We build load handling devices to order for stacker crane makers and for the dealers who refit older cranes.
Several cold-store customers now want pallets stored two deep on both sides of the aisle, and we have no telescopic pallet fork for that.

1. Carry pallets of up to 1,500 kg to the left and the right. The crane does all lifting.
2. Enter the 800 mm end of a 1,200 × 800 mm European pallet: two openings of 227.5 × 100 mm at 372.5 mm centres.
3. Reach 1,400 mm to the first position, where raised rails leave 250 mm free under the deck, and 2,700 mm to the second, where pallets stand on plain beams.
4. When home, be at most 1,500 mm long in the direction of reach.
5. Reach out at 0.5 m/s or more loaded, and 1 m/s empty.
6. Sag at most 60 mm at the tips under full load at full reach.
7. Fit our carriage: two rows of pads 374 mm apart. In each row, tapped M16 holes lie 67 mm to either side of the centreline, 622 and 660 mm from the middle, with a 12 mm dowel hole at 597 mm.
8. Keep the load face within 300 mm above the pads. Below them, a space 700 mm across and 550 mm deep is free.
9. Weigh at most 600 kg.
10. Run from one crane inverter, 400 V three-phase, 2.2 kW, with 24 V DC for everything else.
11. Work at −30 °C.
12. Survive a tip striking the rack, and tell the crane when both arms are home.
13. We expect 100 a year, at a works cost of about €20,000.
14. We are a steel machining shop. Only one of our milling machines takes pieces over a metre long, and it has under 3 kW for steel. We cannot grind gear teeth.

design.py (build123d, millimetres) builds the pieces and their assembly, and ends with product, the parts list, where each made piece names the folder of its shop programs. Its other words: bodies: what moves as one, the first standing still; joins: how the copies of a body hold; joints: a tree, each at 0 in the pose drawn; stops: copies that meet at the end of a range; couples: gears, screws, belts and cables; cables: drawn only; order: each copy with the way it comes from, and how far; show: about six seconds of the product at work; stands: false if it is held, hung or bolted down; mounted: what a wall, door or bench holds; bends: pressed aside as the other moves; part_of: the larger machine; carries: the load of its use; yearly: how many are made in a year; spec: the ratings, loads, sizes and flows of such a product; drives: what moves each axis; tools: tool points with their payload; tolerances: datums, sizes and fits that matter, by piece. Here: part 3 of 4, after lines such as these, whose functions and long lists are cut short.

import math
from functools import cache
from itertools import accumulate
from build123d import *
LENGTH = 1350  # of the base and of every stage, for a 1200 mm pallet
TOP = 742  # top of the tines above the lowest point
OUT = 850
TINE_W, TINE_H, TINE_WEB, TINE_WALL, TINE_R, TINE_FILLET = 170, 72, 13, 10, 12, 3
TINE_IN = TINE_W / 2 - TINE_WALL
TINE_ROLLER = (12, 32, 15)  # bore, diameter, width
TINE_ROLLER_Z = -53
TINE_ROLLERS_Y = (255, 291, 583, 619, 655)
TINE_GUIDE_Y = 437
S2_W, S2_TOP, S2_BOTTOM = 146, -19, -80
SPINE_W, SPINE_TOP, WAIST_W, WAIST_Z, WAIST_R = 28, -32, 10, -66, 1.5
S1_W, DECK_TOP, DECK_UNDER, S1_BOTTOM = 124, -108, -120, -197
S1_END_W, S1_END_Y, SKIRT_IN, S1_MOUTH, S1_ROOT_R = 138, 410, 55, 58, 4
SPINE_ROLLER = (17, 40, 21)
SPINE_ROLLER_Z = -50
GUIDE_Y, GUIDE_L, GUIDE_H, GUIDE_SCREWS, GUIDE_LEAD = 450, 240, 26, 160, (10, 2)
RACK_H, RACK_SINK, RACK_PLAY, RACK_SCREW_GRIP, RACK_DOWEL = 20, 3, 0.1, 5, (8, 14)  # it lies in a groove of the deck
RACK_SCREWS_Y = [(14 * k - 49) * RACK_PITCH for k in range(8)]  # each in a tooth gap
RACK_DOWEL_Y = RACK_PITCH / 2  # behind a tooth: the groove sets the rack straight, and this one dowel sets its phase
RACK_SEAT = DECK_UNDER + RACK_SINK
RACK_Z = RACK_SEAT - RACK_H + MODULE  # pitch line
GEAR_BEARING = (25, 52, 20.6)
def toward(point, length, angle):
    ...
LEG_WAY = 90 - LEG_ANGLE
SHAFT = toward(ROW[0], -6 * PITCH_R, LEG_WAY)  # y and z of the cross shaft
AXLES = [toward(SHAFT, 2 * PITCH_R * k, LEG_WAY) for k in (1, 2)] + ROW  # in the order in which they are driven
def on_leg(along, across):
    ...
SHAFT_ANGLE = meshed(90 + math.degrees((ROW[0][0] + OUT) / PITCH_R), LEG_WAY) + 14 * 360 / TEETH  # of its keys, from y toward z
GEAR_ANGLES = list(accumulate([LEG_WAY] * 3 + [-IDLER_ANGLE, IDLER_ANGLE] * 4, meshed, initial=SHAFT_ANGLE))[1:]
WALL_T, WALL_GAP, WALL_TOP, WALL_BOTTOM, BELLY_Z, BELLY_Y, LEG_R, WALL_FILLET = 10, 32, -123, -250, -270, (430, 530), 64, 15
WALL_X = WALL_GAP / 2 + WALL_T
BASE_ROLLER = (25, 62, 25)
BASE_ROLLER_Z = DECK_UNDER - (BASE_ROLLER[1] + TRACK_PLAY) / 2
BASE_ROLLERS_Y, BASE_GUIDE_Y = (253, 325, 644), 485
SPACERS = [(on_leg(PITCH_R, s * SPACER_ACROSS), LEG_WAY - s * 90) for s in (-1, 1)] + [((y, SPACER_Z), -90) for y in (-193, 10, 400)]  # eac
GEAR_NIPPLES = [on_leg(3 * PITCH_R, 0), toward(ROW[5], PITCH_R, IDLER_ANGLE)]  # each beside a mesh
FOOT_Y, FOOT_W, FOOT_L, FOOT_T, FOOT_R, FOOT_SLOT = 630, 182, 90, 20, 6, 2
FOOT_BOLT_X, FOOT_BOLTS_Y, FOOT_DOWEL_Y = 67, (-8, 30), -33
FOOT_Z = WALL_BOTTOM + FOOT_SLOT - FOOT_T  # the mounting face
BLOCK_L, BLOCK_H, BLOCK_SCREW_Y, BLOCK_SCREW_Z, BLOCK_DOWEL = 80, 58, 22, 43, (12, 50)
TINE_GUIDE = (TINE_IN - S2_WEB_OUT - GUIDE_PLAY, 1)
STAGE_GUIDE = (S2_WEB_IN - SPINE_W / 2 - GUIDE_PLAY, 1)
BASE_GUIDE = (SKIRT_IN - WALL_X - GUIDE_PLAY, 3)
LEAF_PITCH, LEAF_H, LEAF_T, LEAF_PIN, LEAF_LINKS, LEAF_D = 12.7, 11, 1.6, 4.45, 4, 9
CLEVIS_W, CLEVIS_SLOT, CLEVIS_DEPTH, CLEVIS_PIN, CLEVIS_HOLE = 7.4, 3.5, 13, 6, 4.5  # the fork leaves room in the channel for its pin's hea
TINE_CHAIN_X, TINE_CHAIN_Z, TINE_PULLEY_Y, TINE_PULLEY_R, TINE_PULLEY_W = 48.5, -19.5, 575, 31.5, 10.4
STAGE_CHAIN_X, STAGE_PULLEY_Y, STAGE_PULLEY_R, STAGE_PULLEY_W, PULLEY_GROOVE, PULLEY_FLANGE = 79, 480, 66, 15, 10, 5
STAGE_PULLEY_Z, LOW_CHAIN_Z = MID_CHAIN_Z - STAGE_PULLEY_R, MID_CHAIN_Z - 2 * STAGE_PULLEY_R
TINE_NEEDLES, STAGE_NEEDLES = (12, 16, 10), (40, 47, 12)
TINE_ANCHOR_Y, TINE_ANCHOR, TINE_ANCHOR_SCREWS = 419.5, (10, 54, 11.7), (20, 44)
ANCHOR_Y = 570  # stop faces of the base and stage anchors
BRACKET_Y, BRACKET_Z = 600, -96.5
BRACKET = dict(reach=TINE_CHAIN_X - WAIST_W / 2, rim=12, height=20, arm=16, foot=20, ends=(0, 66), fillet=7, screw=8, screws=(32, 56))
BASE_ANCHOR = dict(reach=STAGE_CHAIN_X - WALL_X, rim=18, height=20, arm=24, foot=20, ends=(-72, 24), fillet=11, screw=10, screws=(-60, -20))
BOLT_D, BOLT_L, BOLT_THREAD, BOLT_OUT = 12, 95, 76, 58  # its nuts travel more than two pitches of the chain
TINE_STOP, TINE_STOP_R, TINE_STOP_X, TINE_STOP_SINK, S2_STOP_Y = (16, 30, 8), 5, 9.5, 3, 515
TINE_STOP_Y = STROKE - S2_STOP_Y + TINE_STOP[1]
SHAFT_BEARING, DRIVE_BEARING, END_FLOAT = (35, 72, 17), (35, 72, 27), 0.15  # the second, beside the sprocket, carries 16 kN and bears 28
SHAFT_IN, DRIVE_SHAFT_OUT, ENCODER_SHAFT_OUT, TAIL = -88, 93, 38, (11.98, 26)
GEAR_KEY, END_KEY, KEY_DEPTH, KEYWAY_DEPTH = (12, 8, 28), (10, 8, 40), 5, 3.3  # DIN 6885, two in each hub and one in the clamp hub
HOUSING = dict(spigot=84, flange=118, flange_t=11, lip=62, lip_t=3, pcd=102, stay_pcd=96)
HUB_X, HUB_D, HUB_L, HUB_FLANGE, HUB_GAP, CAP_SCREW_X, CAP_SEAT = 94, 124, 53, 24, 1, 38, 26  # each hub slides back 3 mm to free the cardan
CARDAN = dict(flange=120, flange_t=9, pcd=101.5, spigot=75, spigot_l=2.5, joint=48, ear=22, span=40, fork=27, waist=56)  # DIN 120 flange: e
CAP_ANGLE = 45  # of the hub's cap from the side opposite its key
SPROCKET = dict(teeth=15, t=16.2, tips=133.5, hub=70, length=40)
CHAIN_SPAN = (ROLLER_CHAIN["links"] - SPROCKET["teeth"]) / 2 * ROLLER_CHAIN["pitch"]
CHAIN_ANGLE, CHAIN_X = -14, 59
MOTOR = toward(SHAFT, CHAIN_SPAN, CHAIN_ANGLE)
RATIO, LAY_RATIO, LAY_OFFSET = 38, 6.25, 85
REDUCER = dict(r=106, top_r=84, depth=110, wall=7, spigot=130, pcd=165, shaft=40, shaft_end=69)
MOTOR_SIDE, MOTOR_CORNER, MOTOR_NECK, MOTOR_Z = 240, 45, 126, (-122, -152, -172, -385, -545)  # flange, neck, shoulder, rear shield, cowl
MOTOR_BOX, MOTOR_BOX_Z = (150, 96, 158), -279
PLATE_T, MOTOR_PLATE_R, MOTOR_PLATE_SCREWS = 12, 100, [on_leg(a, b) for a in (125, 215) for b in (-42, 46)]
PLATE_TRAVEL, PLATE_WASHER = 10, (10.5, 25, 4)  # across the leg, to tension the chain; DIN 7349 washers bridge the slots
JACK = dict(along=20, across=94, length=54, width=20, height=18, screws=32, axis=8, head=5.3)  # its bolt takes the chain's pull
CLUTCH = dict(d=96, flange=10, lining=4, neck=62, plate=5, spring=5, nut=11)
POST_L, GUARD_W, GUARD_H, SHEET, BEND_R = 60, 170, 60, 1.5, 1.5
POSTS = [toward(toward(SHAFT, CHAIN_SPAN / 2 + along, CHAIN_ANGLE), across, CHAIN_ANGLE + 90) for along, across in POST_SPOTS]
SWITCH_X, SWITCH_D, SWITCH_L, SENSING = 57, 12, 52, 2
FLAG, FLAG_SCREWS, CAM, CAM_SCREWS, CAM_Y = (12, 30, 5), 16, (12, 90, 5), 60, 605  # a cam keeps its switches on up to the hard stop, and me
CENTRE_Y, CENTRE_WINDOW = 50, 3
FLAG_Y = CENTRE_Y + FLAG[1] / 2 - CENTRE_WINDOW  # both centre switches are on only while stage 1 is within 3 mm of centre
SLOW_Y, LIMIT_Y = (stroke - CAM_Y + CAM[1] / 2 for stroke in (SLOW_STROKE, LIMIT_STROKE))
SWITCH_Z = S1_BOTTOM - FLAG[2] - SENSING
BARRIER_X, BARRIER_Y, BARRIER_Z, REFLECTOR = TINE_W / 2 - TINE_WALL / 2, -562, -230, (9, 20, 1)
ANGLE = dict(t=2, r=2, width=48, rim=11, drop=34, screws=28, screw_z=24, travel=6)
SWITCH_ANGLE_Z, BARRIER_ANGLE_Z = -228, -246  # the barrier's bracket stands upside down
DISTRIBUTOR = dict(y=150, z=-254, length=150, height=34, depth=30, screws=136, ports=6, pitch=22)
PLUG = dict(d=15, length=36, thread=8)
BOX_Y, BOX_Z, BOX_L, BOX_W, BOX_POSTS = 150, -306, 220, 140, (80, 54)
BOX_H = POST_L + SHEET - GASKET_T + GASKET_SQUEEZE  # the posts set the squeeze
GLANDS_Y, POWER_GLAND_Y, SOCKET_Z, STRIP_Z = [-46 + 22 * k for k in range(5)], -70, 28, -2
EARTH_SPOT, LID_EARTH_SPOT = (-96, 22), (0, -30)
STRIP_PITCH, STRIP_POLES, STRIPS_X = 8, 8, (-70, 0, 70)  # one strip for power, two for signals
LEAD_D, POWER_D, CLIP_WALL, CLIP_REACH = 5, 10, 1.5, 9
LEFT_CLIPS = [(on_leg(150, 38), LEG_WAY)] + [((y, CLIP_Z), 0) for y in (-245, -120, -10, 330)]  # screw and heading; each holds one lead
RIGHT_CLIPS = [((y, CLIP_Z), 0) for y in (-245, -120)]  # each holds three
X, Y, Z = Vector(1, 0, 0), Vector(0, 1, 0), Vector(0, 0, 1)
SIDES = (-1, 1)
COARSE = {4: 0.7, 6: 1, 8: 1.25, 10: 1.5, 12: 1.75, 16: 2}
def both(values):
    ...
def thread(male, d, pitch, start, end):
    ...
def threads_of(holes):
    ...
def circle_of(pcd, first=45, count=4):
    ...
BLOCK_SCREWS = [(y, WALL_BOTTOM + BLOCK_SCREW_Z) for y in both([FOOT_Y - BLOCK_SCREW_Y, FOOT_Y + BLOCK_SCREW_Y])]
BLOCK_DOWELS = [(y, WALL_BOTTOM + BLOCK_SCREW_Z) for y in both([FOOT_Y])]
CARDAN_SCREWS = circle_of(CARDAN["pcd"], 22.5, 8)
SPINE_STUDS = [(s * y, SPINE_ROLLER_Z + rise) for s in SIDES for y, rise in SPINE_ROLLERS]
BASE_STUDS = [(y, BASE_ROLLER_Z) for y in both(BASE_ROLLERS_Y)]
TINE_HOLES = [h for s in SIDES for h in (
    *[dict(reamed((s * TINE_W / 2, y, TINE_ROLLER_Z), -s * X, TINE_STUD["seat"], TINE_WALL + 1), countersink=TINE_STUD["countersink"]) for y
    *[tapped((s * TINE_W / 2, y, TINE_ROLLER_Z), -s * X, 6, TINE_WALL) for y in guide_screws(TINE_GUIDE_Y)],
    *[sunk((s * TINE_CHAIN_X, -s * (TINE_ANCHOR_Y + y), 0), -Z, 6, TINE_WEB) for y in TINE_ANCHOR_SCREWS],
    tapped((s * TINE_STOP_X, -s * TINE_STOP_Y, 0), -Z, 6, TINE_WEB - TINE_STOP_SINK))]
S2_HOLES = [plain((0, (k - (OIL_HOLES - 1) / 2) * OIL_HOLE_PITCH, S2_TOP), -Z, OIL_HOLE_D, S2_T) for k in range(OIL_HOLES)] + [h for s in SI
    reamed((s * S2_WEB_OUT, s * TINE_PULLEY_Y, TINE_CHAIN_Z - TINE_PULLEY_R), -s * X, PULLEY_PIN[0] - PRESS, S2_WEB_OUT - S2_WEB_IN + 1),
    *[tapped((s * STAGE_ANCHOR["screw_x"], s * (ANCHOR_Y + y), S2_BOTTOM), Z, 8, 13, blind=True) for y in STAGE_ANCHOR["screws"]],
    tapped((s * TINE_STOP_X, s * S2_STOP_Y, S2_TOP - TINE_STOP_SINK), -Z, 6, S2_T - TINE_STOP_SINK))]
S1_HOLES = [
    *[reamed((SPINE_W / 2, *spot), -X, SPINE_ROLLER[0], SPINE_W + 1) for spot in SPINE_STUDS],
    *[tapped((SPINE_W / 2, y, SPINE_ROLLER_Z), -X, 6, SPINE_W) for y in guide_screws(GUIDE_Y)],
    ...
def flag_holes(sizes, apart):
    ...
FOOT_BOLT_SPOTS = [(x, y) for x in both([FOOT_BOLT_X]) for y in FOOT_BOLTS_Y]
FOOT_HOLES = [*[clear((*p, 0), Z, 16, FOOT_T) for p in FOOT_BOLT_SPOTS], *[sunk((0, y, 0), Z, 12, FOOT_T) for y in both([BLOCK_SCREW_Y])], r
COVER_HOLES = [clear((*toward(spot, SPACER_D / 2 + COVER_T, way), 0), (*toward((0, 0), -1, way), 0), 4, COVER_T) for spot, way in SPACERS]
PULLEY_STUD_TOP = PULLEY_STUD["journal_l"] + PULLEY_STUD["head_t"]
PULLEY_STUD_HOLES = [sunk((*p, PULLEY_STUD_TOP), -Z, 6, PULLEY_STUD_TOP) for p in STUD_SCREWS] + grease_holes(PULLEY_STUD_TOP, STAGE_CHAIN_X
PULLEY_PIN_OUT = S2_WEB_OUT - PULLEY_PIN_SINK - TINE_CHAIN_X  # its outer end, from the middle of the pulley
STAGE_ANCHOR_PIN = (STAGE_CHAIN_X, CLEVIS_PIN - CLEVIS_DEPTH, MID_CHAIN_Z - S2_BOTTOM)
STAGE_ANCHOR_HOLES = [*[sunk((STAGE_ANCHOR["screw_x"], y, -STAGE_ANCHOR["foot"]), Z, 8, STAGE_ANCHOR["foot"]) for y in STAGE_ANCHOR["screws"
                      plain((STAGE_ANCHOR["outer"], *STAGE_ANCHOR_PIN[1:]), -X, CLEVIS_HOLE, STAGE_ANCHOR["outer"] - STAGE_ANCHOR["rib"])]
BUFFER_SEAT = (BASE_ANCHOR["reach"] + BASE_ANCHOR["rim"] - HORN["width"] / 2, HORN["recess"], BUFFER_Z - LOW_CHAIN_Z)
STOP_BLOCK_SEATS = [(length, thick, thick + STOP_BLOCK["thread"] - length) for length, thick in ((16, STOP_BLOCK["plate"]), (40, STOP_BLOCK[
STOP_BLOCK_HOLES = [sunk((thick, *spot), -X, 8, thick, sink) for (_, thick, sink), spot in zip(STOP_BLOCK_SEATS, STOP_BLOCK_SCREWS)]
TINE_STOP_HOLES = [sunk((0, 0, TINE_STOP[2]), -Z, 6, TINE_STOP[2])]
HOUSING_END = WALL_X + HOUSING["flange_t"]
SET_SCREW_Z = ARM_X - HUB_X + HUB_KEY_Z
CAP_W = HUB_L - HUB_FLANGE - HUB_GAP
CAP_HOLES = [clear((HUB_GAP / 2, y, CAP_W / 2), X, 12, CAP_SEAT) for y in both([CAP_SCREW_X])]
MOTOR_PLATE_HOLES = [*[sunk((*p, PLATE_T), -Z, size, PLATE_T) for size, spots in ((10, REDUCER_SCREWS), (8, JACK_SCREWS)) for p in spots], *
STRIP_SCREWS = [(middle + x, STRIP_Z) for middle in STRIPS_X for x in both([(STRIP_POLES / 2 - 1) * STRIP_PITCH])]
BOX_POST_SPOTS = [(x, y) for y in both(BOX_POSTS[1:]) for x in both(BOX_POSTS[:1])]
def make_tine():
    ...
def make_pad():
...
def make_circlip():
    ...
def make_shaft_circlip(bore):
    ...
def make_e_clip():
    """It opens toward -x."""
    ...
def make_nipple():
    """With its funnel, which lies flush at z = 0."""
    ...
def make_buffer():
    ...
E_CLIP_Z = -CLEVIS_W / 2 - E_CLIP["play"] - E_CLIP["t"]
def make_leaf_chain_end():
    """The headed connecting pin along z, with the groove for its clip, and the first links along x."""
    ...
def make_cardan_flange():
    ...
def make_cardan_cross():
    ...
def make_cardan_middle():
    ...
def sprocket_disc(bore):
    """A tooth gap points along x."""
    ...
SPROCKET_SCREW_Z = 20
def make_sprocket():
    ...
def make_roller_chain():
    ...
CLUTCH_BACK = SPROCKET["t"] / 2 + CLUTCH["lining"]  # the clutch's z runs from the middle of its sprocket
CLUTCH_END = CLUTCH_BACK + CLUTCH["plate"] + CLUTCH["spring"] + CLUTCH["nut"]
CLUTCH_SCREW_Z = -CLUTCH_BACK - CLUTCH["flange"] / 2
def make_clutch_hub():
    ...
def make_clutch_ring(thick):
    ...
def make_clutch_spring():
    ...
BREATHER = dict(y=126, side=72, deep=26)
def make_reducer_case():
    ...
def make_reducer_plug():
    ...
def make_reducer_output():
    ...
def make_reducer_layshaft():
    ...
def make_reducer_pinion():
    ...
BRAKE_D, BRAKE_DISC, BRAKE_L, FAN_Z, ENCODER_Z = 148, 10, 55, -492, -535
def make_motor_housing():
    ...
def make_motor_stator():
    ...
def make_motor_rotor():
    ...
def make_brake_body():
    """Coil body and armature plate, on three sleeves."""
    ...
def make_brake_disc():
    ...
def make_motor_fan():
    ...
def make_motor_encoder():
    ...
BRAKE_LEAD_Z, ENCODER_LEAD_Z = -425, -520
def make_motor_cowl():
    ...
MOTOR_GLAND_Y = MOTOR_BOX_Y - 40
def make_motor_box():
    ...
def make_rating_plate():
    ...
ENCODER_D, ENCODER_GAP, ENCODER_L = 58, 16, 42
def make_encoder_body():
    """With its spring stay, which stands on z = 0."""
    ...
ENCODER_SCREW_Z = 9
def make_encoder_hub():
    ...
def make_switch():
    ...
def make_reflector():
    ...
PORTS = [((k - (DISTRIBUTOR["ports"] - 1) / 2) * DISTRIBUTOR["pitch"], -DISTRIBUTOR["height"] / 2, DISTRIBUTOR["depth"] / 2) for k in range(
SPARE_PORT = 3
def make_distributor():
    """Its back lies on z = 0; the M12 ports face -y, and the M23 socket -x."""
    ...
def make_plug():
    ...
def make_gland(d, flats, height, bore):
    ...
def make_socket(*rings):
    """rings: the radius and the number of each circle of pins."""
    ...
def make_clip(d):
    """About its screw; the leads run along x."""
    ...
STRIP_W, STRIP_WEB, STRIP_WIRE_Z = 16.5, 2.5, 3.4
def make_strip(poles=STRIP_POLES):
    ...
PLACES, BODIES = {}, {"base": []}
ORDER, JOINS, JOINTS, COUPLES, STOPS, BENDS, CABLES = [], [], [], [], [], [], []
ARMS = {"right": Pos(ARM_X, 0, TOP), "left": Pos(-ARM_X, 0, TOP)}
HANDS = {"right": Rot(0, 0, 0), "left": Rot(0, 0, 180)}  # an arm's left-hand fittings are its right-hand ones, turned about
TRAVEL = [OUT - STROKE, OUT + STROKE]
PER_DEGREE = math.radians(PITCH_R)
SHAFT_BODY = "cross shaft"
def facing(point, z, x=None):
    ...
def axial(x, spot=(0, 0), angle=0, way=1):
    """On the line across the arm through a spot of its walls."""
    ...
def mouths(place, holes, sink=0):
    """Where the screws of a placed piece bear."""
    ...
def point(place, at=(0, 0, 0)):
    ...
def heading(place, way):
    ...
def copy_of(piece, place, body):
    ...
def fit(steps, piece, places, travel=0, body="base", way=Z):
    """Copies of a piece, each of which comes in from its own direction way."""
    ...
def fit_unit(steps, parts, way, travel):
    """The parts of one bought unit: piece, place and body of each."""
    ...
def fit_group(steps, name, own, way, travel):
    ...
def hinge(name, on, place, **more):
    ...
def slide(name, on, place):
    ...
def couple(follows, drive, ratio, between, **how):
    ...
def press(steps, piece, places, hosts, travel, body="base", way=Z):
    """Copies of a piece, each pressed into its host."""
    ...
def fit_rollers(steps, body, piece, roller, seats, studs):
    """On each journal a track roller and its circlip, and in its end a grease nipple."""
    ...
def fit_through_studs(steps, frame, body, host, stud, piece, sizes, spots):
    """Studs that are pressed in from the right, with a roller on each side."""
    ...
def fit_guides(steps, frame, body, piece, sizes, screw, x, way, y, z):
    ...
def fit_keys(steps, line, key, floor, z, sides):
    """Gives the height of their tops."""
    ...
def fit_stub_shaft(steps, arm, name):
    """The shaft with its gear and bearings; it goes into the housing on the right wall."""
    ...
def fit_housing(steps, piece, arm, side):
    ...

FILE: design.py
def fit_base(steps, name):
    """Walls, gear train, cover, feet and rollers of one arm; gives its shaft's place and copy, and the first pinion."""
    arm = ARMS[name]
    first_wall, = fit(steps, "Right wall", [arm * axial(WALL_GAP / 2)])
    press(steps, "Gear axle", [arm * axial(0, spot) for spot in AXLES], [first_wall] * len(AXLES), 30, way=-Z)
    fit_housing(steps, "Drive housing" if name == "right" else "Bearing housing", arm, 1)
    line, shaft, driver = fit_stub_shaft(steps, arm, name)
    gears = [(SHAFT_BODY, driver)]
    for k, (spot, angle) in enumerate(zip(AXLES, GEAR_ANGLES)):
        body, place, own = f"{name} gear {k + 1}", arm * axial(0, spot, angle, -1), []
        gear, = fit(own, "Gear", [place], body=body)
        seat = place * Pos(0, 0, -GEAR_BEARING[2] / 2)
        _, outer = fit_unit(own, [("Gear bearing inner ring", seat, "base"), ("Gear bearing outer ring", seat, body)], -X, 30)
        fit(own, "Circlip", [place * Pos(0, 0, GEAR_BEARING[2] / 2)], 10, body)
        fit_group(steps, body, own, -X, 60)
        JOINS.append([outer, gear, "press"])
        hinge(body, "base", place)
        couple(body, gears[-1][0], -1, [gear, gears[-1][1]])
        gears.append((body, gear))
    fit(steps, "Axle ring", [arm * axial(-GEAR_BEARING[2] / 2, spot, way=-1) for spot in AXLES], 35)
    fit(steps, "Wall spacer", [arm * axial(0, spot, way, -1) for spot, way in SPACERS], 60)
    fit(steps, "Foot block", [arm * Pos(0, y, WALL_BOTTOM) for y in both([FOOT_Y])], 60, way=-X)
    fit(steps, "Gear cover", [arm * axial(0)], 60, way=-Z)
    fit(steps, "Button screw M4x6", mouths(arm * axial(0), COVER_HOLES), 12)
    second_wall, = fit(steps, "Left wall", [arm * axial(-WALL_X)], 90, way=-Z)
    press(steps, "Dowel 12x50", [arm * axial(BLOCK_DOWEL[1] / 2, spot, way=-1) for spot in BLOCK_DOWELS], [first_wall] * len(BLOCK_DOWELS), 65)
    fit(steps, "Cap screw M10x50", [arm * axial(-WALL_X, spot, way=-1) for spot in BLOCK_SCREWS + [spot for spot, _ in SPACERS]], 65)
    press(steps, "Grease nipple", [arm * axial(-WALL_X, spot, way=-1) for spot in GEAR_NIPPLES], [second_wall] * len(GEAR_NIPPLES), 8)
    fit_housing(steps, "Bearing housing", arm, -1)
    for hand in HANDS.values():
        place = arm * hand * Pos(0, FOOT_Y, FOOT_Z)
        foot = fit(steps, "Foot", [place], 20, way=-Z)
        fit(steps, "Countersunk screw M12x40", mouths(place, FOOT_HOLES[4:6]), 50)
        press(steps, "Dowel 12x36", [place * facing((FOOT_BOLT_X, FOOT_DOWEL_Y, FOOT_T), -Z)], foot, 30)
        fit(steps, "Washer M16", [place * Pos(*spot, FOOT_T) for spot in FOOT_BOLT_SPOTS], 10)
        fit(steps, "Foot bolt", [place * Pos(*spot, FOOT_T + 3) for spot in FOOT_BOLT_SPOTS], 55)
    fit_through_studs(steps, arm, "base", first_wall, "Roller stud", "Base roller", ROLLER_STUD, BASE_STUDS)
    fit_guides(steps, arm, "base", "Base guide", BASE_GUIDE, "Countersunk screw M6x35", WALL_X, 1, BASE_GUIDE_Y, BASE_ROLLER_Z)
    return line, shaft, gears[3]


def fit_chain_end(steps, place, body, fork):
    """The end of a chain, pinned in its fork and secured by a clip; gives its body and place."""
    end = copy_of("Leaf chain end", place, body)
    steps.append({"put": [end], "in_place": "opened"})
    JOINS.append([end, fork, "linked"])
    fit(steps, "E-clip 3.2", [place * Pos(0, 0, E_CLIP_Z)], 6, body, X)
    return body, place


def fit_tensioner(steps, piece, b, bracket, body):
    """A bracket with its bolt, two nuts and the chain's end; gives the bracket's copy, and that end."""
    copy, = fit(steps, piece, [bracket], 70, body, X)
    fit(steps, f"Cap screw M{b['screw']}x30", [bracket * facing((b["foot"], y, 0), X) for y in b["screws"]], 40, body)
    line = bracket * Pos(b["reach"], 0, 0)
    fit(steps, "Nut M12", [line * facing((0, 0, 0), -Y, X)], 20, body)
    bolt, = fit(steps, "Tensioner", [line * facing((0, -BOLT_OUT, 0), Y, X)], 55, body, -Z)
    fit(steps, "Nut M12", [line * facing((0, b["arm"], 0), Y, X)], 25, body)
    return copy, fit_chain_end(steps, line * facing((0, CLEVIS_PIN - BOLT_OUT, 0), X, -Y), body, bolt)


def fit_pulley(piece, needles, sizes, place, body):
    """The steps that give a pulley its needle bearing."""
    own = []
    press(own, needles, [place * Pos(0, 0, -sizes[2] / 2)], fit(own, piece, [place], body=body), 20, body)
    return own


def lay_chain(ends, carrier, centre, radius):
    """A leaf chain from its tensioner under a pulley and back over it to its anchor."""
    (first, start), (last, end) = ends
    out, tip = Vector(heading(start, X)), (LEAF_LINKS * LEAF_PITCH, 0, 0)
    wrap = [(math.sin(a), math.cos(a)) for a in (math.radians(k) for k in range(0, 181, 45))]
    CABLES.append({"d": LEAF_D, "finish": "blackened steel", "through": [
        [first, point(start, tip), list(out)], *[[carrier, point(Pos(centre.position), (out * s - Z * c) * radius), list(out * c + Z * s)] for s, c in wrap], [last, point(end, tip), list(-out)]]})


def fit_arm(steps, name):
    arm, (one, two, top) = ARMS[name], (f"{name} {part}" for part in ("stage 1", "stage 2", "tine"))
    at_one, at_two, at_top = (arm * Pos(0, -k * OUT, 0) for k in (1, 2, 3))
    line, shaft, (pinion_body, pinion) = fit_base(steps, name)
    fit_sensors(steps, name)
    for body, on, place in ((one, "base", at_one), (two, one, at_two), (top, two, at_top)):
        slide(body, on, place)
    ends, pulleys, stops = {}, {}, {}

    # Stage 1 gets its rack on the bench, and turns the gears as it runs in
    own = []
    stage, = fit(own, "Stage 1", [at_one], body=one)
    press(own, "Dowel 8x14", [at_one * Pos(0, RACK_DOWEL_Y, RACK_SEAT - RACK_DOWEL[1] / 2)], [stage], 90, one, -Z)
    rack, = fit(own, "Rack", [at_one * Pos(0, 0, RACK_Z)], 90, one, -Z)
    fit(own, "Cap screw M6x12", [at_one * facing((0, y, RACK_SEAT - RACK_SCREW_GRIP), -Z) for y in RACK_SCREWS_Y], 90, one)
    couple(one, pinion_body, -PER_DEGREE, [rack, pinion])
    fit_through_studs(own, at_one, one, stage, "Spine stud", "Spine roller", SPINE_STUD, SPINE_STUDS)
    fit_guides(own, at_one, one, "Stage guide", STAGE_GUIDE, "Countersunk screw M6x35", SPINE_W / 2, 1, GUIDE_Y, SPINE_ROLLER_Z)
    for side, hand in HANDS.items():
        frame, body = at_one * hand, f"{one} {side} pulley"
        _, ends[side, one] = fit_tensioner(own, "Chain bracket", BRACKET, frame * facing((WAIST_W / 2, -BRACKET_Y, BRACKET_Z), -Z, X), one)
        centre = frame * axial(STAGE_CHAIN_X, (-STAGE_PULLEY_Y, STAGE_PULLEY_Z), way=-1)
        wheel = fit_pulley("Stage pulley", "Needle bearing HK4012", STAGE_NEEDLES, centre, body)
        fit_group(own, body, wheel, heading(frame, X), 30)
        journal = frame * axial(S1_END_W / 2, (-STAGE_PULLEY_Y, STAGE_PULLEY_Z))
        press(own, "Grease nipple", [journal * Pos(0, 0, PULLEY_STUD_TOP)], fit(own, "Pulley stud", [journal], 35, one), 8, one)
        fit(own, "Countersunk screw M6x30", mouths(journal, PULLEY_STUD_HOLES[:3]), 35, one)
        pulleys[side, one] = body, centre
        block = frame * Pos(S1_W / 2, -S1_END_Y, S1_BOTTOM)
        stops[side, one], = fit(own, "Stop block", [block], 20, one, X)
        for (length, _, sink), hole in zip(STOP_BLOCK_SEATS, STOP_BLOCK_HOLES):
            fit(own, f"Countersunk screw M8x{length}", mouths(block, [hole], sink), length + 5, one)
        piece, y, holes = ("Flag", FLAG_Y, flag_holes(FLAG, FLAG_SCREWS)) if name == "left" else ("Limit cam", -CAM_Y, flag_holes(CAM, CAM_SCREWS))
        place = frame * facing((SWITCH_X, y, S1_BOTTOM), -Z, X)
        fit(own, piece, [place], 15, one)
        fit(own, "Countersunk screw M4x10", mouths(place, holes), 20, one)
    fit_group(steps, one, own, -Y, LENGTH + 50)
    for side, hand in HANDS.items():
        anchor = arm * hand * Pos(WALL_X, ANCHOR_Y, LOW_CHAIN_Z)
        stops[side, "base"], ends[side, "base"] = fit_tensioner(steps, "Base anchor", BASE_ANCHOR, anchor, "base")
        BENDS.append([*fit(steps, "Buffer", [anchor * facing(BUFFER_SEAT, -Y)], 25), stops[side, one]])

    # Stage 2 comes from behind, so its left-hand fittings follow it
    own = []
    stage = fit(own, "Stage 2", [at_two], body=two)
    for (side, hand), where in zip(HANDS.items(), (own, steps)):
        frame, body = at_two * hand, f"{two} {side} pulley"
        centre = frame * axial(TINE_CHAIN_X, (TINE_PULLEY_Y, TINE_CHAIN_Z - TINE_PULLEY_R))
        wheel = fit_pulley("Tine pulley", "Needle bearing HK1210", TINE_NEEDLES, centre, body)
        fit_group(where, body, wheel, Z, 75)
        pin = press(where, "Pulley pin", [centre * Rot(0, 0, 180)], stage, 40, two)  # its cross hole faces the middle of the stage, where the needles carry nothing
        press(where, "Grease nipple", [centre * Pos(0, 0, PULLEY_PIN_OUT)], pin, 25, two)
        pulleys[side, two] = body, centre
        anchor = frame * Pos(0, ANCHOR_Y, S2_BOTTOM)
        stops[side, two], = fit(where, "Stage anchor", [anchor], 40, two, -Z)
        fit(where, "Countersunk screw M8x20", mouths(anchor, STAGE_ANCHOR_HOLES[:2]), 35, two)
        ends[side, two] = fit_chain_end(where, anchor * facing(STAGE_ANCHOR_PIN, X, -Y), two, stops[side, two])
        if where is own:
            fit_group(steps, two, own, Y, LENGTH + OUT + 50)

    def fit_stop(where, place, body):
        stop, = fit(where, "Tine stop", [place], 15, body)
        fit(where, "Countersunk screw M6x16", mouths(place, TINE_STOP_HOLES), 20, body)
        return stop

    # The tine comes from behind too, before the far stop is on stage 2
    on_two = {side: at_two * hand * Pos(TINE_STOP_X, S2_STOP_Y, S2_TOP - TINE_STOP_SINK) for side, hand in HANDS.items()}
    stops["left", "track"] = fit_stop(steps, on_two["left"], two)
    own = []
    tine, = fit(own, "Tine", [at_top], body=top)
    for side, hand in HANDS.items():
        frame = at_top * hand
        anchor = frame * Pos(TINE_CHAIN_X, -TINE_ANCHOR_Y, -TINE_WEB) * Rot(0, 0, 180)
        fork, = fit(own, "Tine anchor", [anchor], 70, top, -Z)
        fit(own, "Countersunk screw M6x20", [anchor * Pos(0, y, TINE_WEB) for y in TINE_ANCHOR_SCREWS], 30, top)
        ends[side, top] = fit_chain_end(own, anchor * facing((0, CLEVIS_PIN, TINE_CHAIN_Z + TINE_WEB), X, -Y), top, fork)
        stops[side, top] = fit_stop(own, frame * facing((TINE_STOP_X, -TINE_STOP_Y, TINE_STOP_SINK - TINE_WEB), -Z, X), top)
    seats = [at_top * hand * axial(TINE_IN, (y, TINE_ROLLER_Z), way=-1) for hand in HANDS.values() for y in both(TINE_ROLLERS_Y)]
    fit_rollers(own, top, "Tine roller", TINE_ROLLER, seats, press(own, "Tine stud", seats, [tine] * len(seats), 35, top, -Z))
    fit_guides(own, at_top, top, "Tine guide", TINE_GUIDE, "Countersunk screw M6x25", TINE_IN, -1, TINE_GUIDE_Y, TINE_ROLLER_Z)
    JOINS.append([*fit(own, "Reflector", [at_top * HANDS[name] * facing((BARRIER_X, BARRIER_Y, -TINE_H), -Z, X)], 10, top), tine, "glue"])
    fit_group(steps, top, own, Y, LENGTH + OUT + 50)
    stops["right", "track"] = fit_stop(steps, on_two["right"], two)
    JOINS.append([*fit(steps, "Pad", [at_top], 20, top), tine, "glue"])

    # Each pair of chains doubles the travel of the stage that carries its pulleys
    for side, (near, far) in zip(HANDS, (TRAVEL, TRAVEL[::-1])):
        for below, carrier, above, radius in (("base", one, two, STAGE_PULLEY_R), (one, two, top, TINE_PULLEY_R)):
            body, centre = pulleys[side, carrier]
            lay_chain([ends[side, below], ends[side, above]], carrier, centre, radius)
            hinge(body, carrier, centre)
            if side == "right":
                COUPLES.append({"follows": above, "drive": carrier, "ratio": 1, "cable": True})
        STOPS.extend([{"joint": one, "at": far, "between": [stops[side, one], stops[side, "base"]]}, {"joint": two, "at": near, "between": [stops[side, two], stops[side, one]]},
                      {"joint": top, "at": far, "between": [stops[side, top], stops[side, "track"]]}])
    return line, shaft

def fit_cross_shaft():
    """Both arms, and the cardan shaft between their hubs; its eight holes and the gears' 25 teeth set the tips level within 2.4 mm, and the tensioners do the rest."""
    middle = Pos(0, 0, TOP)
    line, shaft = fit_arm(ORDER, "right")
    hub = middle * axial(HUB_X, SHAFT, SHAFT_ANGLE - CAP_ANGLE)
    cap = hub * Pos(0, 0, HUB_L - CAP_W)
    fit_keys(ORDER, line, *shaft_keys(True)[1])
    halves = fit(ORDER, "Clamp hub", [hub], 60, SHAFT_BODY, -Z) + fit(ORDER, "Hub cap", [cap], 40, SHAFT_BODY, X)
    seats = [cap * facing((CAP_SEAT, *h["at"][1:]), X) for h in CAP_HOLES]
    fit(ORDER, "Flange screw M12x50", seats, 80, SHAFT_BODY)  # at 62 kN each they hold 430 Nm on an oily shaft, and the key takes the rest
    JOINS.extend([half, shaft, "clamp"] for half in halves)
    flanges = {s: middle * axial(s * HUB_X, SHAFT, SHAFT_ANGLE, -s) for s in SIDES}
    crosses = [("Cardan cross", middle * axial(x, SHAFT, SHAFT_ANGLE)) for x in both([CARDAN["joint"]])]
    parts = [*[("Cardan flange yoke", place) for place in flanges.values()], *crosses, ("Cardan double yoke", middle * axial(0, SHAFT, SHAFT_ANGLE))]
    fit_unit(ORDER, [(*part, SHAFT_BODY) for part in parts], -X, 30)

    def bolt(flange):
        for x, y in CARDAN_SCREWS:
            screw = copy_of("Cap screw M10x25", flange * Pos(x, y, CARDAN["flange_t"]), SHAFT_BODY)
            ORDER.append({"put": [screw], "path": [heading(flange, 27 * Z), heading(flange, (x, y, 0))]})

    bolt(flanges[1])
    own = []
    left_line, _ = fit_arm(own, "left")
    key_top, hub = fit_keys(own, left_line, *shaft_keys(False)[1]), middle * axial(-HUB_X, SHAFT, SHAFT_ANGLE, -1)
    fit(own, "Keyed hub", [hub], 60, SHAFT_BODY, -Z)
    fit(own, "Set screw M10x40", [hub * facing((key_top + 40, 0, SET_SCREW_Z), X)], 50, SHAFT_BODY)
    fit_group(ORDER, "left arm", own, -X, 100)
    bolt(flanges[-1])
    hinge(SHAFT_BODY, "base", line, range=[round(v / PER_DEGREE, 2) for v in TRAVEL])
    return line, left_line


GEARMOTOR = ARMS["right"] * axial(WALL_X, MOTOR)


def fit_drive(line):
    """Gearmotor, slip clutch, chain and guard, on the outer wall of the right arm."""
    arm = ARMS["right"]
    plate, face = arm * axial(WALL_X), WALL_X + PLATE_T
    own, jack = [], arm * axial(WALL_X, on_leg(JACK["along"], JACK["across"]), LEG_WAY, -1)
    fit(own, "Motor plate", [plate])
    fit(own, "Jack block", [jack], 25)
    fit(own, "Countersunk screw M8x25", mouths(plate, MOTOR_PLATE_HOLES[4:6]), 30)
    fit(own, "Nut M8", [jack * facing((0, -JACK["width"] / 2, JACK["axis"]), -Y, X)], 15)
    fit(own, "Hexagon bolt M8x40", [jack * facing((0, LEG_R + JACK["head"] - JACK["across"], JACK["axis"]), -Y, X)], 45)  # its head bears on the wall's edge
    fit_group(ORDER, "motor plate", own, X, 80)
    fit(ORDER, "Heavy washer M10", [arm * axial(face, spot) for spot in MOTOR_PLATE_SCREWS], 10)
    fit(ORDER, "Hexagon bolt M10x25", [arm * axial(face + PLATE_WASHER[2], spot) for spot in MOTOR_PLATE_SCREWS], 30)
    output, layshaft = GEARMOTOR * Rot(0, 0, SHAFT_ANGLE + 180), GEARMOTOR * Pos(0, LAY_OFFSET, 0)
    fixed = ("Reducer case", "Motor housing", "Motor stator", "Brake body", "Motor encoder", "Fan cowl", "Motor terminal box", "Rating plate")
    turning = ("Motor rotor", "Reducer pinion", "Brake disc", "Motor fan")
    chamber = GEARMOTOR * Pos(0, BREATHER["y"], -REDUCER["depth"] - BREATHER["deep"] / 2)
    plugs = [("Reducer plug", chamber * facing(way * BREATHER["side"] / 2, way), "base") for way in (Y, -X)]
    fit_unit(ORDER, [*[(piece, GEARMOTOR, "base") for piece in fixed], *plugs, *[(piece, GEARMOTOR, "rotor") for piece in turning],
                     ("Reducer layshaft", layshaft, "layshaft"), ("Reducer output shaft", output, "reducer output")], -X, 620)
    fit(ORDER, "Countersunk screw M10x25", mouths(plate, MOTOR_PLATE_HOLES[:4]), 35)
    c, half, clutch = CLUTCH, SPROCKET["t"] / 2, output * Pos(0, 0, CHAIN_X - WALL_X)
    stack = [("Clutch hub", 0), ("Clutch lining", -CLUTCH_BACK), ("Clutch sprocket", 0), ("Clutch lining", half), ("Clutch plate", CLUTCH_BACK),
             ("Clutch spring", CLUTCH_BACK + c["plate"]), ("Clutch nut", CLUTCH_END - c["nut"])]
    fit_unit(ORDER, [(piece, clutch * Pos(0, 0, z), "reducer output") for piece, z in stack], X, 70)
    fit(ORDER, "Set screw M6x20", [clutch * facing((REDUCER["shaft"] / 2 - KEY_DEPTH + GEAR_KEY[1] + 20, 0, CLUTCH_SCREW_Z), X)], 30, "reducer output")
    key_top, sprocket = fit_keys(ORDER, line, *shaft_keys(True)[2]), line * Pos(0, 0, CHAIN_X)
    fit(ORDER, "Sprocket", [sprocket], 50, SHAFT_BODY)
    fit(ORDER, "Set screw M8x12", [sprocket * facing((key_top + 12, 0, SPROCKET_SCREW_Z), X)], 20, SHAFT_BODY)
    ORDER.append({"put": [copy_of("Roller chain", arm * axial(CHAIN_X, SHAFT, CHAIN_ANGLE), "base")], "in_place": "opened"})
    fit(ORDER, "Post", [arm * axial(face, spot) for spot in POSTS], 20)
    guard = arm * axial(face + POST_L + SHEET, toward(SHAFT, CHAIN_SPAN / 2, CHAIN_ANGLE), CHAIN_ANGLE, -1)
    fit(ORDER, "Chain guard", [guard], 70, way=-Z)
    fit(ORDER, "Button screw M6x12", [guard * facing((*spot, 0), -Z) for spot in GUARD_SPOTS], 20)
    for body, place in (("reducer output", GEARMOTOR), ("layshaft", layshaft), ("rotor", GEARMOTOR)):
        hinge(body, "base", place)
    COUPLES.append({"follows": "reducer output", "drive": SHAFT_BODY, "between": ["Clutch sprocket-1", "Sprocket-1"], "belt": "Roller chain-1"})
    couple("layshaft", "reducer output", -LAY_RATIO, ["Reducer layshaft-1", "Reducer output shaft-1"], unit=True)
    couple("rotor", "layshaft", -RATIO / LAY_RATIO, ["Reducer pinion-1", "Reducer layshaft-1"], unit=True)


TERMINAL_BOX = ARMS["left"] * axial(-WALL_X, (BOX_Y, BOX_Z), way=-1)
BOX_LID = TERMINAL_BOX * facing((0, 0, POST_L + 2 * SHEET), -Z, X)
ENCODER = ARMS["left"] * axial(-HOUSING_END, SHAFT, LEG_WAY, -1)
SENSOR_BOX = ARMS["right"] * axial(WALL_X, (DISTRIBUTOR["y"], DISTRIBUTOR["z"]))
PLUGS = [SENSOR_BOX * facing(port, -Y) for k, port in enumerate(PORTS) if k != SPARE_PORT]
SWITCHES = {name: [ARMS[name] * hand * Pos(SWITCH_X, y, SWITCH_Z) for hand in HANDS.values() for y in ys] for name, ys in (("left", [CENTRE_Y]), ("right", [SLOW_Y, LIMIT_Y]))}
BARRIERS = {name: arm * HANDS[name] * Pos(BARRIER_X, BARRIER_Y, BARRIER_Z) for name, arm in ARMS.items()}  # on the outer side of each arm


def fit_sensor(steps, piece, face, angle, bracket):
    """A sensor with its two nuts in its bracket, which is then screwed to the wall."""
    own, hole = [], (bracket.inverse() * face).position.X
    fit(own, angle, [bracket])
    fit(own, piece, [face], 45)
    fit(own, "Switch nut", [bracket * facing((hole, 0, 0), Z, Y), bracket * facing((hole, 0, -ANGLE["t"]), -Z, Y)], 45)
    fit_group(steps, f"{piece.lower()} {len(PLACES[piece])}", own, heading(bracket, X), 40)
    fit(steps, "Button screw M6x12", [bracket * facing((ANGLE["t"], y, -ANGLE["screw_z"]), X) for y in both([ANGLE["screws"] / 2])], 20)


def fit_sensors(steps, name):
    for face in SWITCHES[name]:
        fit_sensor(steps, "Proximity switch", face, "Switch bracket", face * Pos(WALL_X - SWITCH_X, 0, SWITCH_ANGLE_Z - SWITCH_Z))
    face = BARRIERS[name]
    fit_sensor(steps, "Light barrier", face, "Barrier bracket", face * facing((WALL_X - BARRIER_X, 0, BARRIER_ANGLE_Z - BARRIER_Z), -Z, X))


def fit_electrics(line):
    """Encoder, distributor and terminal box."""
    hub = line * Pos(0, 0, HOUSING_END)
    fit_unit(ORDER, [("Encoder body", ENCODER, "base"), ("Encoder hub", hub, SHAFT_BODY)], -X, 40)
    fit(ORDER, "Cap screw M4x8", [ENCODER * Pos(*spot, 1) for spot in circle_of(HOUSING["stay_pcd"], 0, 2)], 20)
    fit(ORDER, "Set screw M4x6", [hub * facing((TAIL[0] / 2 + 6, 0, ENCODER_SCREW_Z), X)], 12, SHAFT_BODY)
    fit(ORDER, "Sensor distributor", [SENSOR_BOX], 40)
    fit(ORDER, "Cap screw M4x40", [SENSOR_BOX * Pos(x, 0, DISTRIBUTOR["depth"]) for x in both([DISTRIBUTOR["screws"] / 2])], 45)
    fit(ORDER, "Sensor plug", PLUGS, 15)
    box, own = TERMINAL_BOX, []
    shell, = fit(own, "Terminal box", [box])
    ends = fit(own, "Box end", [box * facing((x, 0, SHEET), X, Y) for x in (-BOX_L / 2, BOX_L / 2 - SHEET)], 70, way=Y)
    JOINS.extend([end, shell, "weld"] for end in ends)
    outlets = [("Gland M16" if x == POWER_GLAND_Y else "Gland M12", box * facing((x, BOX_W / 2, BOX_H / 2), Y, Z)) for x, _ in BOX_GLANDS]
    outlets += [(piece, box * facing((s * BOX_L / 2, -SOCKET_Z, BOX_H / 2), s * X, Z)) for piece, s in zip(("Power socket", "Signal socket"), SIDES)]
    for piece, place in outlets:
        fit(own, piece, [place], 15)
        fit(own, "Lock nut " + (piece.split()[1] if "Gland" in piece else "M20"), [place * facing((0, 0, -SHEET), -Z, Y)], 12)
    fit(own, "Terminal strip", [box * Pos(middle, STRIP_Z, SHEET) for middle in STRIPS_X], 70)
    fit(own, "Pan screw M2.5x6", [box * Pos(*spot, SHEET + STRIP_WEB) for spot in STRIP_SCREWS], 70)
    fit(own, "Nut M2.5", [box * facing((*spot, 0), -Z) for spot in STRIP_SCREWS], 10)
    fit(own, "Cap screw M6x16", [box * facing((*EARTH_SPOT, 0), -Z)], 20)
    fit(own, "Nut M6", [box * Pos(*EARTH_SPOT, SHEET)], 70)
    fit_group(ORDER, "terminal box", own, -X, 50)
    fit(ORDER, "Post", [box * Pos(*spot, SHEET) for spot in BOX_POST_SPOTS], 70)
    fit(ORDER, "Nut M6", [box * facing((*spot, 0), -Z) for spot in BOX_POST_SPOTS[2:]], 15)
    lid, own = BOX_LID, []
    cover, = fit(own, "Box lid", [lid])
    JOINS.append([*fit(own, "Lid gasket", [lid * Pos(0, 0, SHEET)], 20), cover, "glue"])
    fit(own, "Button screw M6x12", [lid * facing((*LID_EARTH_SPOT, 0), -Z)], 20)
    fit(own, "Nut M6", [lid * Pos(*LID_EARTH_SPOT, SHEET)], 20)
    fit_group(ORDER, "lid", own, -X, 25)
    fit(ORDER, "Button screw M6x12", [lid * facing((*spot, 0), -Z) for spot in BOX_POST_SPOTS], 20)


def lay_cables():
    """The right arm's sensors are plugged into the distributor, and the brake's lead goes to the motor's own box. Every other lead runs to a gland under the terminal box and on to its terminal; three looms go on to the sockets."""
    arm, right, box = ARMS["left"], ARMS["right"], TERMINAL_BOX

    def on(place, at, way):
        return ["base", point(place, at), heading(place, way)]

    def lay(d, *through, finish="black rubber"):
        CABLES.append({"d": d, "finish": finish, "through": list(through)})

    def terminal(strip, pole, side, way):
        return on(box, (STRIPS_X[strip] + (pole - (STRIP_POLES - 1) / 2) * STRIP_PITCH, STRIP_Z + side * STRIP_W / 2, SHEET + STRIP_WIRE_Z), way)

    def into_box(gland, strip, pole):
        return [on(box, (gland, BOX_W / 2 + 26, BOX_H / 2), -Y), on(box, (gland, BOX_W / 2 - 9, BOX_H / 2), -Y), terminal(strip, pole, 1, -Y)]

    left_clips = [(arm * axial(-WALL_X, spot, way, -1) * Rot(0, 0, 180), LEAD_D) for spot, way in LEFT_CLIPS]
    right_clips = [(right * axial(WALL_X, spot, way), 3 * LEAD_D) for spot, way in RIGHT_CLIPS]
    for seat, d in left_clips + right_clips:
        fit(ORDER, f"Cable clip {d}", [seat], 20)
    fit(ORDER, "Button screw M6x12", [seat * Pos(0, 0, 2 * CLIP_WALL) for seat, _ in left_clips + right_clips], 20)

    def along(clips, way, layer=0):
        return [on(seat, (way * x, -d / 2 - CLIP_REACH, CLIP_WALL + (layer + 0.5) * LEAD_D), way * X) for seat, d in clips for x in (-8, 8)]

    def below(x, y, k, way=1):
        """The drip loop of a lead that comes from the front, or from behind."""
        top, low = BOX_Z - BOX_W / 2, BOX_Z - BOX_W / 2 - 62 - 7 * k
        return [on(arm, (x, y, top), -Z), on(arm, (x, y + way * 45, low), way * Y), on(arm, (-WALL_X - BOX_H / 2, BOX_Y + GLANDS_Y[k] - way * 28, low), way * Y)]

    def into_plug(k, way):
        x, y, z = point(PLUGS[k], (0, 0, PLUG["length"]))
        return [on(Pos(x, y, z), (0, -way * 25, -28 - 7 * min(k, 4 - k)), way * Y), on(Pos(x, y, z), (0, 0, 0), Z)]

    far_centre, near_centre, *limits, right_barrier, left_barrier = (on(face, (0, 0, -SWITCH_L), -Z) for face in [*SWITCHES["left"], *SWITCHES["right"], *BARRIERS.values()])
    wall, under = WALL_X + CLIP_WALL + LEAD_D / 2, BELLY_Z - 12
    for k, (start, y) in enumerate(zip(limits[2:], (SLOW_Y, LIMIT_Y))):  # from the inner side, under the belly
        lay(LEAD_D, start, on(right, (-WALL_X, 8 - y, under), X), on(right, (5, 7 * (1 - k) - SLOW_Y, under), X), *along(right_clips, 1, k), *into_plug(k, 1))
    lay(LEAD_D, right_barrier, on(right, (BARRIER_X - 10, BARRIER_Y + 45, BARRIER_Z - SWITCH_L - 25), Y), *along(right_clips, 1, 2), *into_plug(2, 1))
    for k, start in zip((4, 3), limits[:2]):
        lay(LEAD_D, start, *into_plug(k, -1))
    leads = [
        [near_centre, *below(-SWITCH_X - 16, -20, 0)],
        [far_centre, on(arm, (SWITCH_X - 25, CENTRE_Y + 10, BOX_Z - BOX_W / 2), -Z), below(0, 0, 1)[-1]],
        [on(ENCODER, (ENCODER_D / 2, 0, ENCODER_GAP + 28), X), *along(left_clips[:-1], -1), on(arm, (-wall, 22, BELLY_Z - 30), -Z), *below(-wall, 22, 2)],
        [on(GEARMOTOR, (29, 0, ENCODER_LEAD_Z), X), on(GEARMOTOR, (MOTOR_SIDE / 2 + 15, 0, ENCODER_LEAD_Z), X), below(0, 0, 3)[-1]],
        [left_barrier, on(arm, (15 - BARRIER_X, -BARRIER_Y - 45, BARRIER_Z - SWITCH_L - 25), -Y), *along(left_clips[-1:], 1), on(arm, (-wall, 298, BELLY_Z - 30), -Z), *below(-wall, 298, 4, -1)]]
    for k, lead in enumerate(leads):
        lay(LEAD_D, *lead, *into_box(GLANDS_Y[k], 1 + k // 3, 2 * (k % 3)))
    lay(POWER_D, on(GEARMOTOR, (25, MOTOR_GLAND_Y, MOTOR_BOX_Z), X), on(GEARMOTOR, (MOTOR_BOX[0] / 2 + 35, MOTOR_GLAND_Y, MOTOR_BOX_Z), X), *into_box(POWER_GLAND_Y, 0, 4))
    lay(LEAD_D, on(GEARMOTOR, (0, -BRAKE_D / 2, BRAKE_LEAD_Z), -Y), on(GEARMOTOR, (0, MOTOR_GLAND_Y + 35, BRAKE_LEAD_Z), -Y),
        on(GEARMOTOR, (0, MOTOR_GLAND_Y, BRAKE_LEAD_Z + 35), Z), on(GEARMOTOR, (0, MOTOR_GLAND_Y, MOTOR_BOX_Z - 35), Z))
    # Earth: from its terminal to the box's stud, and on in a loop to the lid's
    lay(3, terminal(0, 0, 1, Y), on(box, (EARTH_SPOT[0], EARTH_SPOT[1] - 3, SHEET + 7), Y), finish="green plastic")
    lay(3, on(box, (EARTH_SPOT[0] + 3, EARTH_SPOT[1], SHEET + 9), X), on(box, (STRIPS_X[0], 0, POST_L - 15), X), on(box, (35, 10, POST_L - 10), Y),
        on(BOX_LID, (LID_EARTH_SPOT[0] + 3, LID_EARTH_SPOT[1], SHEET + 7), -X), finish="green plastic")
    for strip, side in enumerate((-1, 1, 1)):
        lay(LEAD_D, terminal(strip, 4, -1, -Y), on(box, (side * (BOX_L / 2 - 9), -SOCKET_Z - 3 * (strip == 1), BOX_H / 2), side * X), finish="grey plastic")


DRIVE_LINE, ENCODER_LINE = fit_cross_shaft()
fit_drive(DRIVE_LINE)
fit_electrics(ENCODER_LINE)
lay_cables()


def copies(piece, shape):
    return [place * shape for place in PLACES[piece]]


if __name__ == "__main__":
    assembly = Compound(children=[
        *copies("Tine", make_tine()),  # Tine
        *copies("Pad", make_pad()),  # Pad
        *copies("Stage 2", make_stage_two()),  # Stage 2
        *copies("Stage 1", make_stage_one()),  # Stage 1
        *copies("Rack", make_rack()),  # Rack
        *copies("Tine stud", make_tine_stud()),  # Tine stud
        *copies("Spine stud", make_spine_stud()),  # Spine stud
        *copies("Roller stud", make_roller_stud()),  # Roller stud
        *copies("Tine guide", make_tine_guide()),  # Tine guide
        *copies("Stage guide", make_stage_guide()),  # Stage guide
        *copies("Base guide", make_base_guide()),  # Base guide
        *copies("Stage pulley", make_stage_pulley()),  # Stage pulley
        *copies("Tine pulley", make_tine_pulley()),  # Tine pulley
        *copies("Pulley pin", make_pulley_pin()),  # Pulley pin
        *copies("Pulley stud", make_pulley_stud()),  # Pulley stud
        *copies("Tine anchor", make_tine_anchor()),  # Tine anchor
        *copies("Stage anchor", make_stage_anchor()),  # Stage anchor
        *copies("Chain bracket", make_chain_bracket()),  # Chain bracket
        *copies("Base anchor", make_base_anchor()),  # Base anchor
        *copies("Tensioner", make_tensioner()),  # Tensioner
        *copies("Stop block", make_stop_block()),  # Stop block
        *copies("Tine stop", make_tine_stop()),  # Tine stop
        *copies("Left wall", make_left_wall()),  # Left wall
        *copies("Right wall", make_right_wall()),  # Right wall
        *copies("Foot", make_foot()),  # Foot
        *copies("Foot block", make_foot_block()),  # Foot block
        *copies("Wall spacer", make_wall_spacer()),  # Wall spacer
        *copies("Gear", make_gear()),  # Gear
        *copies("Gear axle", make_gear_axle()),  # Gear axle
        *copies("Axle ring", make_axle_ring()),  # Axle ring
        *copies("Gear cover", make_gear_cover()),  # Gear cover
        *copies("Drive gear", make_drive_gear()),  # Drive gear
        *copies("Drive shaft", make_drive_shaft()),  # Drive shaft
        *copies("Encoder shaft", make_encoder_shaft()),  # Encoder shaft
        *copies("Bearing housing", make_bearing_housing()),  # Bearing housing
        *copies("Drive housing", make_drive_housing()),  # Drive housing
        *copies("Keyed hub", make_keyed_hub()),  # Keyed hub
        *copies("Clamp hub", make_clamp_hub()),  # Clamp hub
        *copies("Hub cap", make_hub_cap()),  # Hub cap
        *copies("Motor plate", make_motor_plate()),  # Motor plate
        *copies("Jack block", make_jack_block()),  # Jack block
        *copies("Chain guard", make_chain_guard()),  # Chain guard
        *copies("Terminal box", make_terminal_box()),  # Terminal box
        *copies("Box end", make_box_end()),  # Box end
        *copies("Box lid", make_box_lid()),  # Box lid
        *copies("Lid gasket", make_lid_gasket()),  # Lid gasket
        *copies("Switch bracket", make_switch_bracket()),  # Switch bracket
        *copies("Barrier bracket", make_barrier_bracket()),  # Barrier bracket
        *copies("Flag", make_flag()),  # Flag
        *copies("Limit cam", make_limit_cam()),  # Limit cam
        *copies("Tine roller", make_track_roller(*TINE_ROLLER)),  # Tine roller
        *copies("Spine roller", make_track_roller(*SPINE_ROLLER)),  # Spine roller
        *copies("Base roller", make_track_roller(*BASE_ROLLER)),  # Base roller
        *copies("Gear bearing inner ring", make_inner_ring(*GEAR_BEARING)),  # Gear bearing inner ring
        *copies("Gear bearing outer ring", make_outer_ring(*GEAR_BEARING)),  # Gear bearing outer ring
        *copies("Shaft bearing inner ring", make_inner_ring(*SHAFT_BEARING, rows=1)),  # Shaft bearing inner ring
        *copies("Shaft bearing outer ring", make_outer_ring(*SHAFT_BEARING, rows=1)),  # Shaft bearing outer ring
        *copies("Drive bearing inner ring", make_inner_ring(*DRIVE_BEARING, rows=2)),  # Drive bearing inner ring
        *copies("Drive bearing outer ring", make_outer_ring(*DRIVE_BEARING, rows=2)),  # Drive bearing outer ring
        *copies("Needle bearing HK1210", make_needle_bearing(*TINE_NEEDLES)),  # Needle bearing HK1210
        *copies("Needle bearing HK4012", make_needle_bearing(*STAGE_NEEDLES)),  # Needle bearing HK4012
        *copies("Circlip", make_circlip()),  # Circlip
        *copies("Shaft circlip 12", make_shaft_circlip(12)),  # Shaft circlip 12
        *copies("Shaft circlip 17", make_shaft_circlip(17)),  # Shaft circlip 17
        *copies("Shaft circlip 25", make_shaft_circlip(25)),  # Shaft circlip 25
        *copies("Grease nipple", make_nipple()),  # Grease nipple
        *copies("Buffer", make_buffer()),  # Buffer
        *copies("Leaf chain end", make_leaf_chain_end()),  # Leaf chain end
        *copies("E-clip 3.2", make_e_clip()),  # E-clip 3.2
        *copies("Cardan flange yoke", make_cardan_flange()),  # Cardan flange yoke
        *copies("Cardan cross", make_cardan_cross()),  # Cardan cross
        *copies("Cardan double yoke", make_cardan_middle()),  # Cardan double yoke
        *copies("Sprocket", make_sprocket()),  # Sprocket
        *copies("Roller chain", make_roller_chain()),  # Roller chain
        *copies("Clutch hub", make_clutch_hub()),  # Clutch hub
        *copies("Clutch lining", make_clutch_ring(CLUTCH["lining"])),  # Clutch lining
        *copies("Clutch sprocket", sprocket_disc(CLUTCH["neck"] + 0.1)),  # Clutch sprocket
        *copies("Clutch plate", make_clutch_ring(CLUTCH["plate"])),  # Clutch plate
        *copies("Clutch spring", make_clutch_spring()),  # Clutch spring
        *copies("Clutch nut", make_nut(CLUTCH["neck"], 80, CLUTCH["nut"])),  # Clutch nut
        *copies("Reducer case", make_reducer_case()),  # Reducer case
        *copies("Reducer plug", make_reducer_plug()),  # Reducer plug
        *copies("Reducer output shaft", make_reducer_output()),  # Reducer output shaft
        *copies("Reducer layshaft", make_reducer_layshaft()),  # Reducer layshaft
        *copies("Reducer pinion", make_reducer_pinion()),  # Reducer pinion
        *copies("Motor housing", make_motor_housing()),  # Motor housing
        *copies("Motor stator", make_motor_stator()),  # Motor stator
        *copies("Motor rotor", make_motor_rotor()),  # Motor rotor
        *copies("Brake body", make_brake_body()),  # Brake body
        *copies("Brake disc", make_brake_disc()),  # Brake disc
        *copies("Motor fan", make_motor_fan()),  # Motor fan
        *copies("Motor encoder", make_motor_encoder()),  # Motor encoder
        *copies("Fan cowl", make_motor_cowl()),  # Fan cowl
        *copies("Motor terminal box", make_motor_box()),  # Motor terminal box
        *copies("Rating plate", make_rating_plate()),  # Rating plate
        *copies("Encoder body", make_encoder_body()),  # Encoder body
        *copies("Encoder hub", make_encoder_hub()),  # Encoder hub
        *copies("Proximity switch", make_switch()),  # Proximity switch
        *copies("Light barrier", make_switch()),  # Light barrier
        *copies("Reflector", make_reflector()),  # Reflector
        *copies("Sensor distributor", make_distributor()),  # Sensor distributor
        *copies("Sensor plug", make_plug()),  # Sensor plug
        *copies("Switch nut", make_nut(12, 17, 4)),  # Switch nut
        *copies("Gland M12", make_gland(12, 15, 22, 6)),  # Gland M12
        *copies("Gland M16", make_gland(16, 19, 25, 10)),  # Gland M16
        *copies("Power socket", make_socket((6, 8))),  # Power socket
        *copies("Signal socket", make_socket((6.5, 12), (3.2, 6), (0, 1))),  # Signal socket
        *copies("Lock nut M12", make_nut(12, 15, 3)),  # Lock nut M12
        *copies("Lock nut M16", make_nut(16, 19, 3)),  # Lock nut M16
        *copies("Lock nut M20", make_nut(20, 24, 3)),  # Lock nut M20
        *copies("Terminal strip", make_strip()),  # Terminal strip
        *copies("Post", make_post()),  # Post
        *copies("Cable clip 5", make_clip(LEAD_D)),  # Cable clip 5
        *copies("Cable clip 15", make_clip(3 * LEAD_D)),  # Cable clip 15
        *copies("Key 12x8x28", make_key(*GEAR_KEY)),  # Key 12x8x28
        *copies("Key 10x8x40", make_key(*END_KEY)),  # Key 10x8x40
        *copies("Dowel 8x14", make_dowel(*RACK_DOWEL)),  # Dowel 8x14
        *copies("Dowel 12x36", make_dowel(12, 36)),  # Dowel 12x36
        *copies("Dowel 12x50", make_dowel(*BLOCK_DOWEL)),  # Dowel 12x50
        *copies("Hexagon bolt M8x40", make_hex_bolt(8, 40, 13, JACK["head"])),  # Hexagon bolt M8x40
        *copies("Foot bolt", make_hex_bolt(16, 50, 24, 10)),  # Foot bolt
        *copies("Hexagon bolt M10x25", make_hex_bolt(10, 25, 16, 6.4)),  # Hexagon bolt M10x25
        *copies("Washer M16", make_ring(17, 30, 3)),  # Washer M16
        *copies("Heavy washer M10", make_ring(*PLATE_WASHER)),  # Heavy washer M10
        *copies("Nut M12", make_nut(12, 18, 10.8)),  # Nut M12
        *copies("Nut M8", make_nut(8, 13, 6.8)),  # Nut M8
        *copies("Nut M6", make_nut(6, 10, 5.2)),  # Nut M6
        *copies("Nut M2.5", make_nut(2.5, 5, 2)),  # Nut M2.5
        *copies("Cap screw M4x8", make_cap_screw(4, 8)),  # Cap screw M4x8
        *copies("Cap screw M4x40", make_cap_screw(4, 40)),  # Cap screw M4x40
        *copies("Cap screw M6x12", make_cap_screw(6, 12)),  # Cap screw M6x12
        *copies("Cap screw M6x16", make_cap_screw(6, 16)),  # Cap screw M6x16
        *copies("Cap screw M8x30", make_cap_screw(8, 30)),  # Cap screw M8x30
        *copies("Cap screw M10x25", make_cap_screw(10, 25)),  # Cap screw M10x25
        *copies("Cap screw M10x30", make_cap_screw(10, 30)),  # Cap screw M10x30
        *copies("Cap screw M10x50", make_cap_screw(10, 50)),  # Cap screw M10x50
        *copies("Flange screw M12x50", make_flange_screw(12, 50)),  # Flange screw M12x50
        *copies("Countersunk screw M4x10", make_sunk_screw(4, 10)),  # Countersunk screw M4x10
        *copies("Countersunk screw M6x16", make_sunk_screw(6, 16)),  # Countersunk screw M6x16
        *copies("Countersunk screw M6x20", make_sunk_screw(6, 20)),  # Countersunk screw M6x20
        *copies("Countersunk screw M6x25", make_sunk_screw(6, 25)),  # Countersunk screw M6x25
        *copies("Countersunk screw M6x30", make_sunk_screw(6, 30)),  # Countersunk screw M6x30
        *copies("Countersunk screw M6x35", make_sunk_screw(6, 35)),  # Countersunk screw M6x35
        *copies("Countersunk screw M8x16", make_sunk_screw(8, 16)),  # Countersunk screw M8x16
        *copies("Countersunk screw M8x20", make_sunk_screw(8, 20)),  # Countersunk screw M8x20
        *copies("Countersunk screw M8x25", make_sunk_screw(8, 25)),  # Countersunk screw M8x25
        *copies("Countersunk screw M8x40", make_sunk_screw(8, 40)),  # Countersunk screw M8x40
        *copies("Countersunk screw M10x25", make_sunk_screw(10, 25)),  # Countersunk screw M10x25
        *copies("Countersunk screw M12x40", make_sunk_screw(12, 40)),  # Countersunk screw M12x40
        *copies("Button screw M4x6", make_button_screw(4, 6)),  # Button screw M4x6
        *copies("Button screw M6x12", make_button_screw(6, 12)),  # Button screw M6x12
        *copies("Set screw M4x6", make_set_screw(4, 6)),  # Set screw M4x6
        *copies("Set screw M6x20", make_set_screw(6, 20)),  # Set screw M6x20
        *copies("Set screw M8x12", make_set_screw(8, 12)),  # Set screw M8x12
        *copies("Set screw M10x40", make_set_screw(10, 40)),  # Set screw M10x40
        *copies("Pan screw M2.5x6", make_pan_screw(2.5, 6)),  # Pan screw M2.5x6
    ])

# ---------------------------------------------------------------- product
S235, S355, C45, CRMO, CASE = "mild steel S235", "structural steel S355", "steel C45", "alloy steel 42CrMo4", "case-hardening steel 16MnCr5"
SHEET_STEEL, ALUMINIUM, ACETAL = "steel DC01", "aluminium 7075-T6", "acetal (POM)"
RED, DARK_GREY, LIGHT_GREY = "#ee4a40 paint", "#454b52 paint", "#cfd0cd paint"
ZINC, MACHINED, BLACKENED, BRIGHT = "zinc steel", "#e4e6e8 steel", "blackened steel", "steel"
STANDARDS = {"Cap screw": "ISO4762", "Countersunk screw": "ISO10642", "Button screw": "ISO7380", "Set screw": "ISO4026", "Pan screw": "ISO7045", "Hexagon bolt": "ISO4017",
             "Nut": "ISO4032", "Washer": "ISO7089", "Dowel": "ISO2338", "E-clip": "DIN6799", "Gland": "GLAND"}
GEARMOTOR_NAME = "three-phase geared motor 400 V 2.2 kW, helical reducer 38:1, spring brake 24 V 20 Nm, thermal protector, incremental encoder, for -30 C"
CLUTCH_NAME = "friction torque limiter 550 Nm, bore 40, with plate sprocket 16B-1, 15 teeth"
CARDAN_NAME = "double cardan joint, DIN 120 flanges, 188 long"
ENCODER_NAME = "absolute multiturn encoder 24 V, SSI, 58 mm, hollow shaft 12 mm, for -30 C"
GEAR_BEARING_NAME, SHAFT_BEARING_NAME = "double-row ball bearing 3205-2RS, 25 x 52 x 20.6", "ball bearing 6207-2RS, 35 x 72 x 17"
DRIVE_BEARING_NAME = "double-row ball bearing 3207-2RS, 35 x 72 x 27"


def made(piece, material, finish, threads=()):
    return {piece: {"folder": piece.lower().replace(" ", "_"), "material": material, "finish": finish, **({"threads": list(threads)} if threads else {})}}


def bought(piece, name, grams, finish=BRIGHT, material="steel", **more):
    return {piece: {"bought": name, "grams": grams, "finish": finish, "material": material, **more}}


def radial_thread(d, z, start, end):
    return [thread(False, d, COARSE[d], (start, 0, z), (end, 0, z))]


def nut_thread(d, pitch, height):
    return [thread(False, d, pitch, (0, 0, 0), (0, 0, height))]


PIECES = {
    **made("Tine", S355, RED, threads_of(TINE_HOLES)),
    **made("Pad", "rubber EPDM", "black rubber"),
    **made("Stage 2", CRMO, MACHINED, threads_of(S2_HOLES)),
    **made("Stage 1", CRMO, MACHINED, threads_of(S1_HOLES)),
    **made("Rack", C45, BRIGHT),
    **made("Tine stud", CASE, RED),
    **made("Spine stud", CRMO, BLACKENED),
    **made("Roller stud", CRMO, BLACKENED),
    **made("Tine guide", ACETAL, "white plastic"),
    **made("Stage guide", ACETAL, "white plastic"),
    **made("Base guide", ACETAL, "white plastic"),
    **made("Stage pulley", CASE, BLACKENED),
    **made("Tine pulley", CASE, BLACKENED),
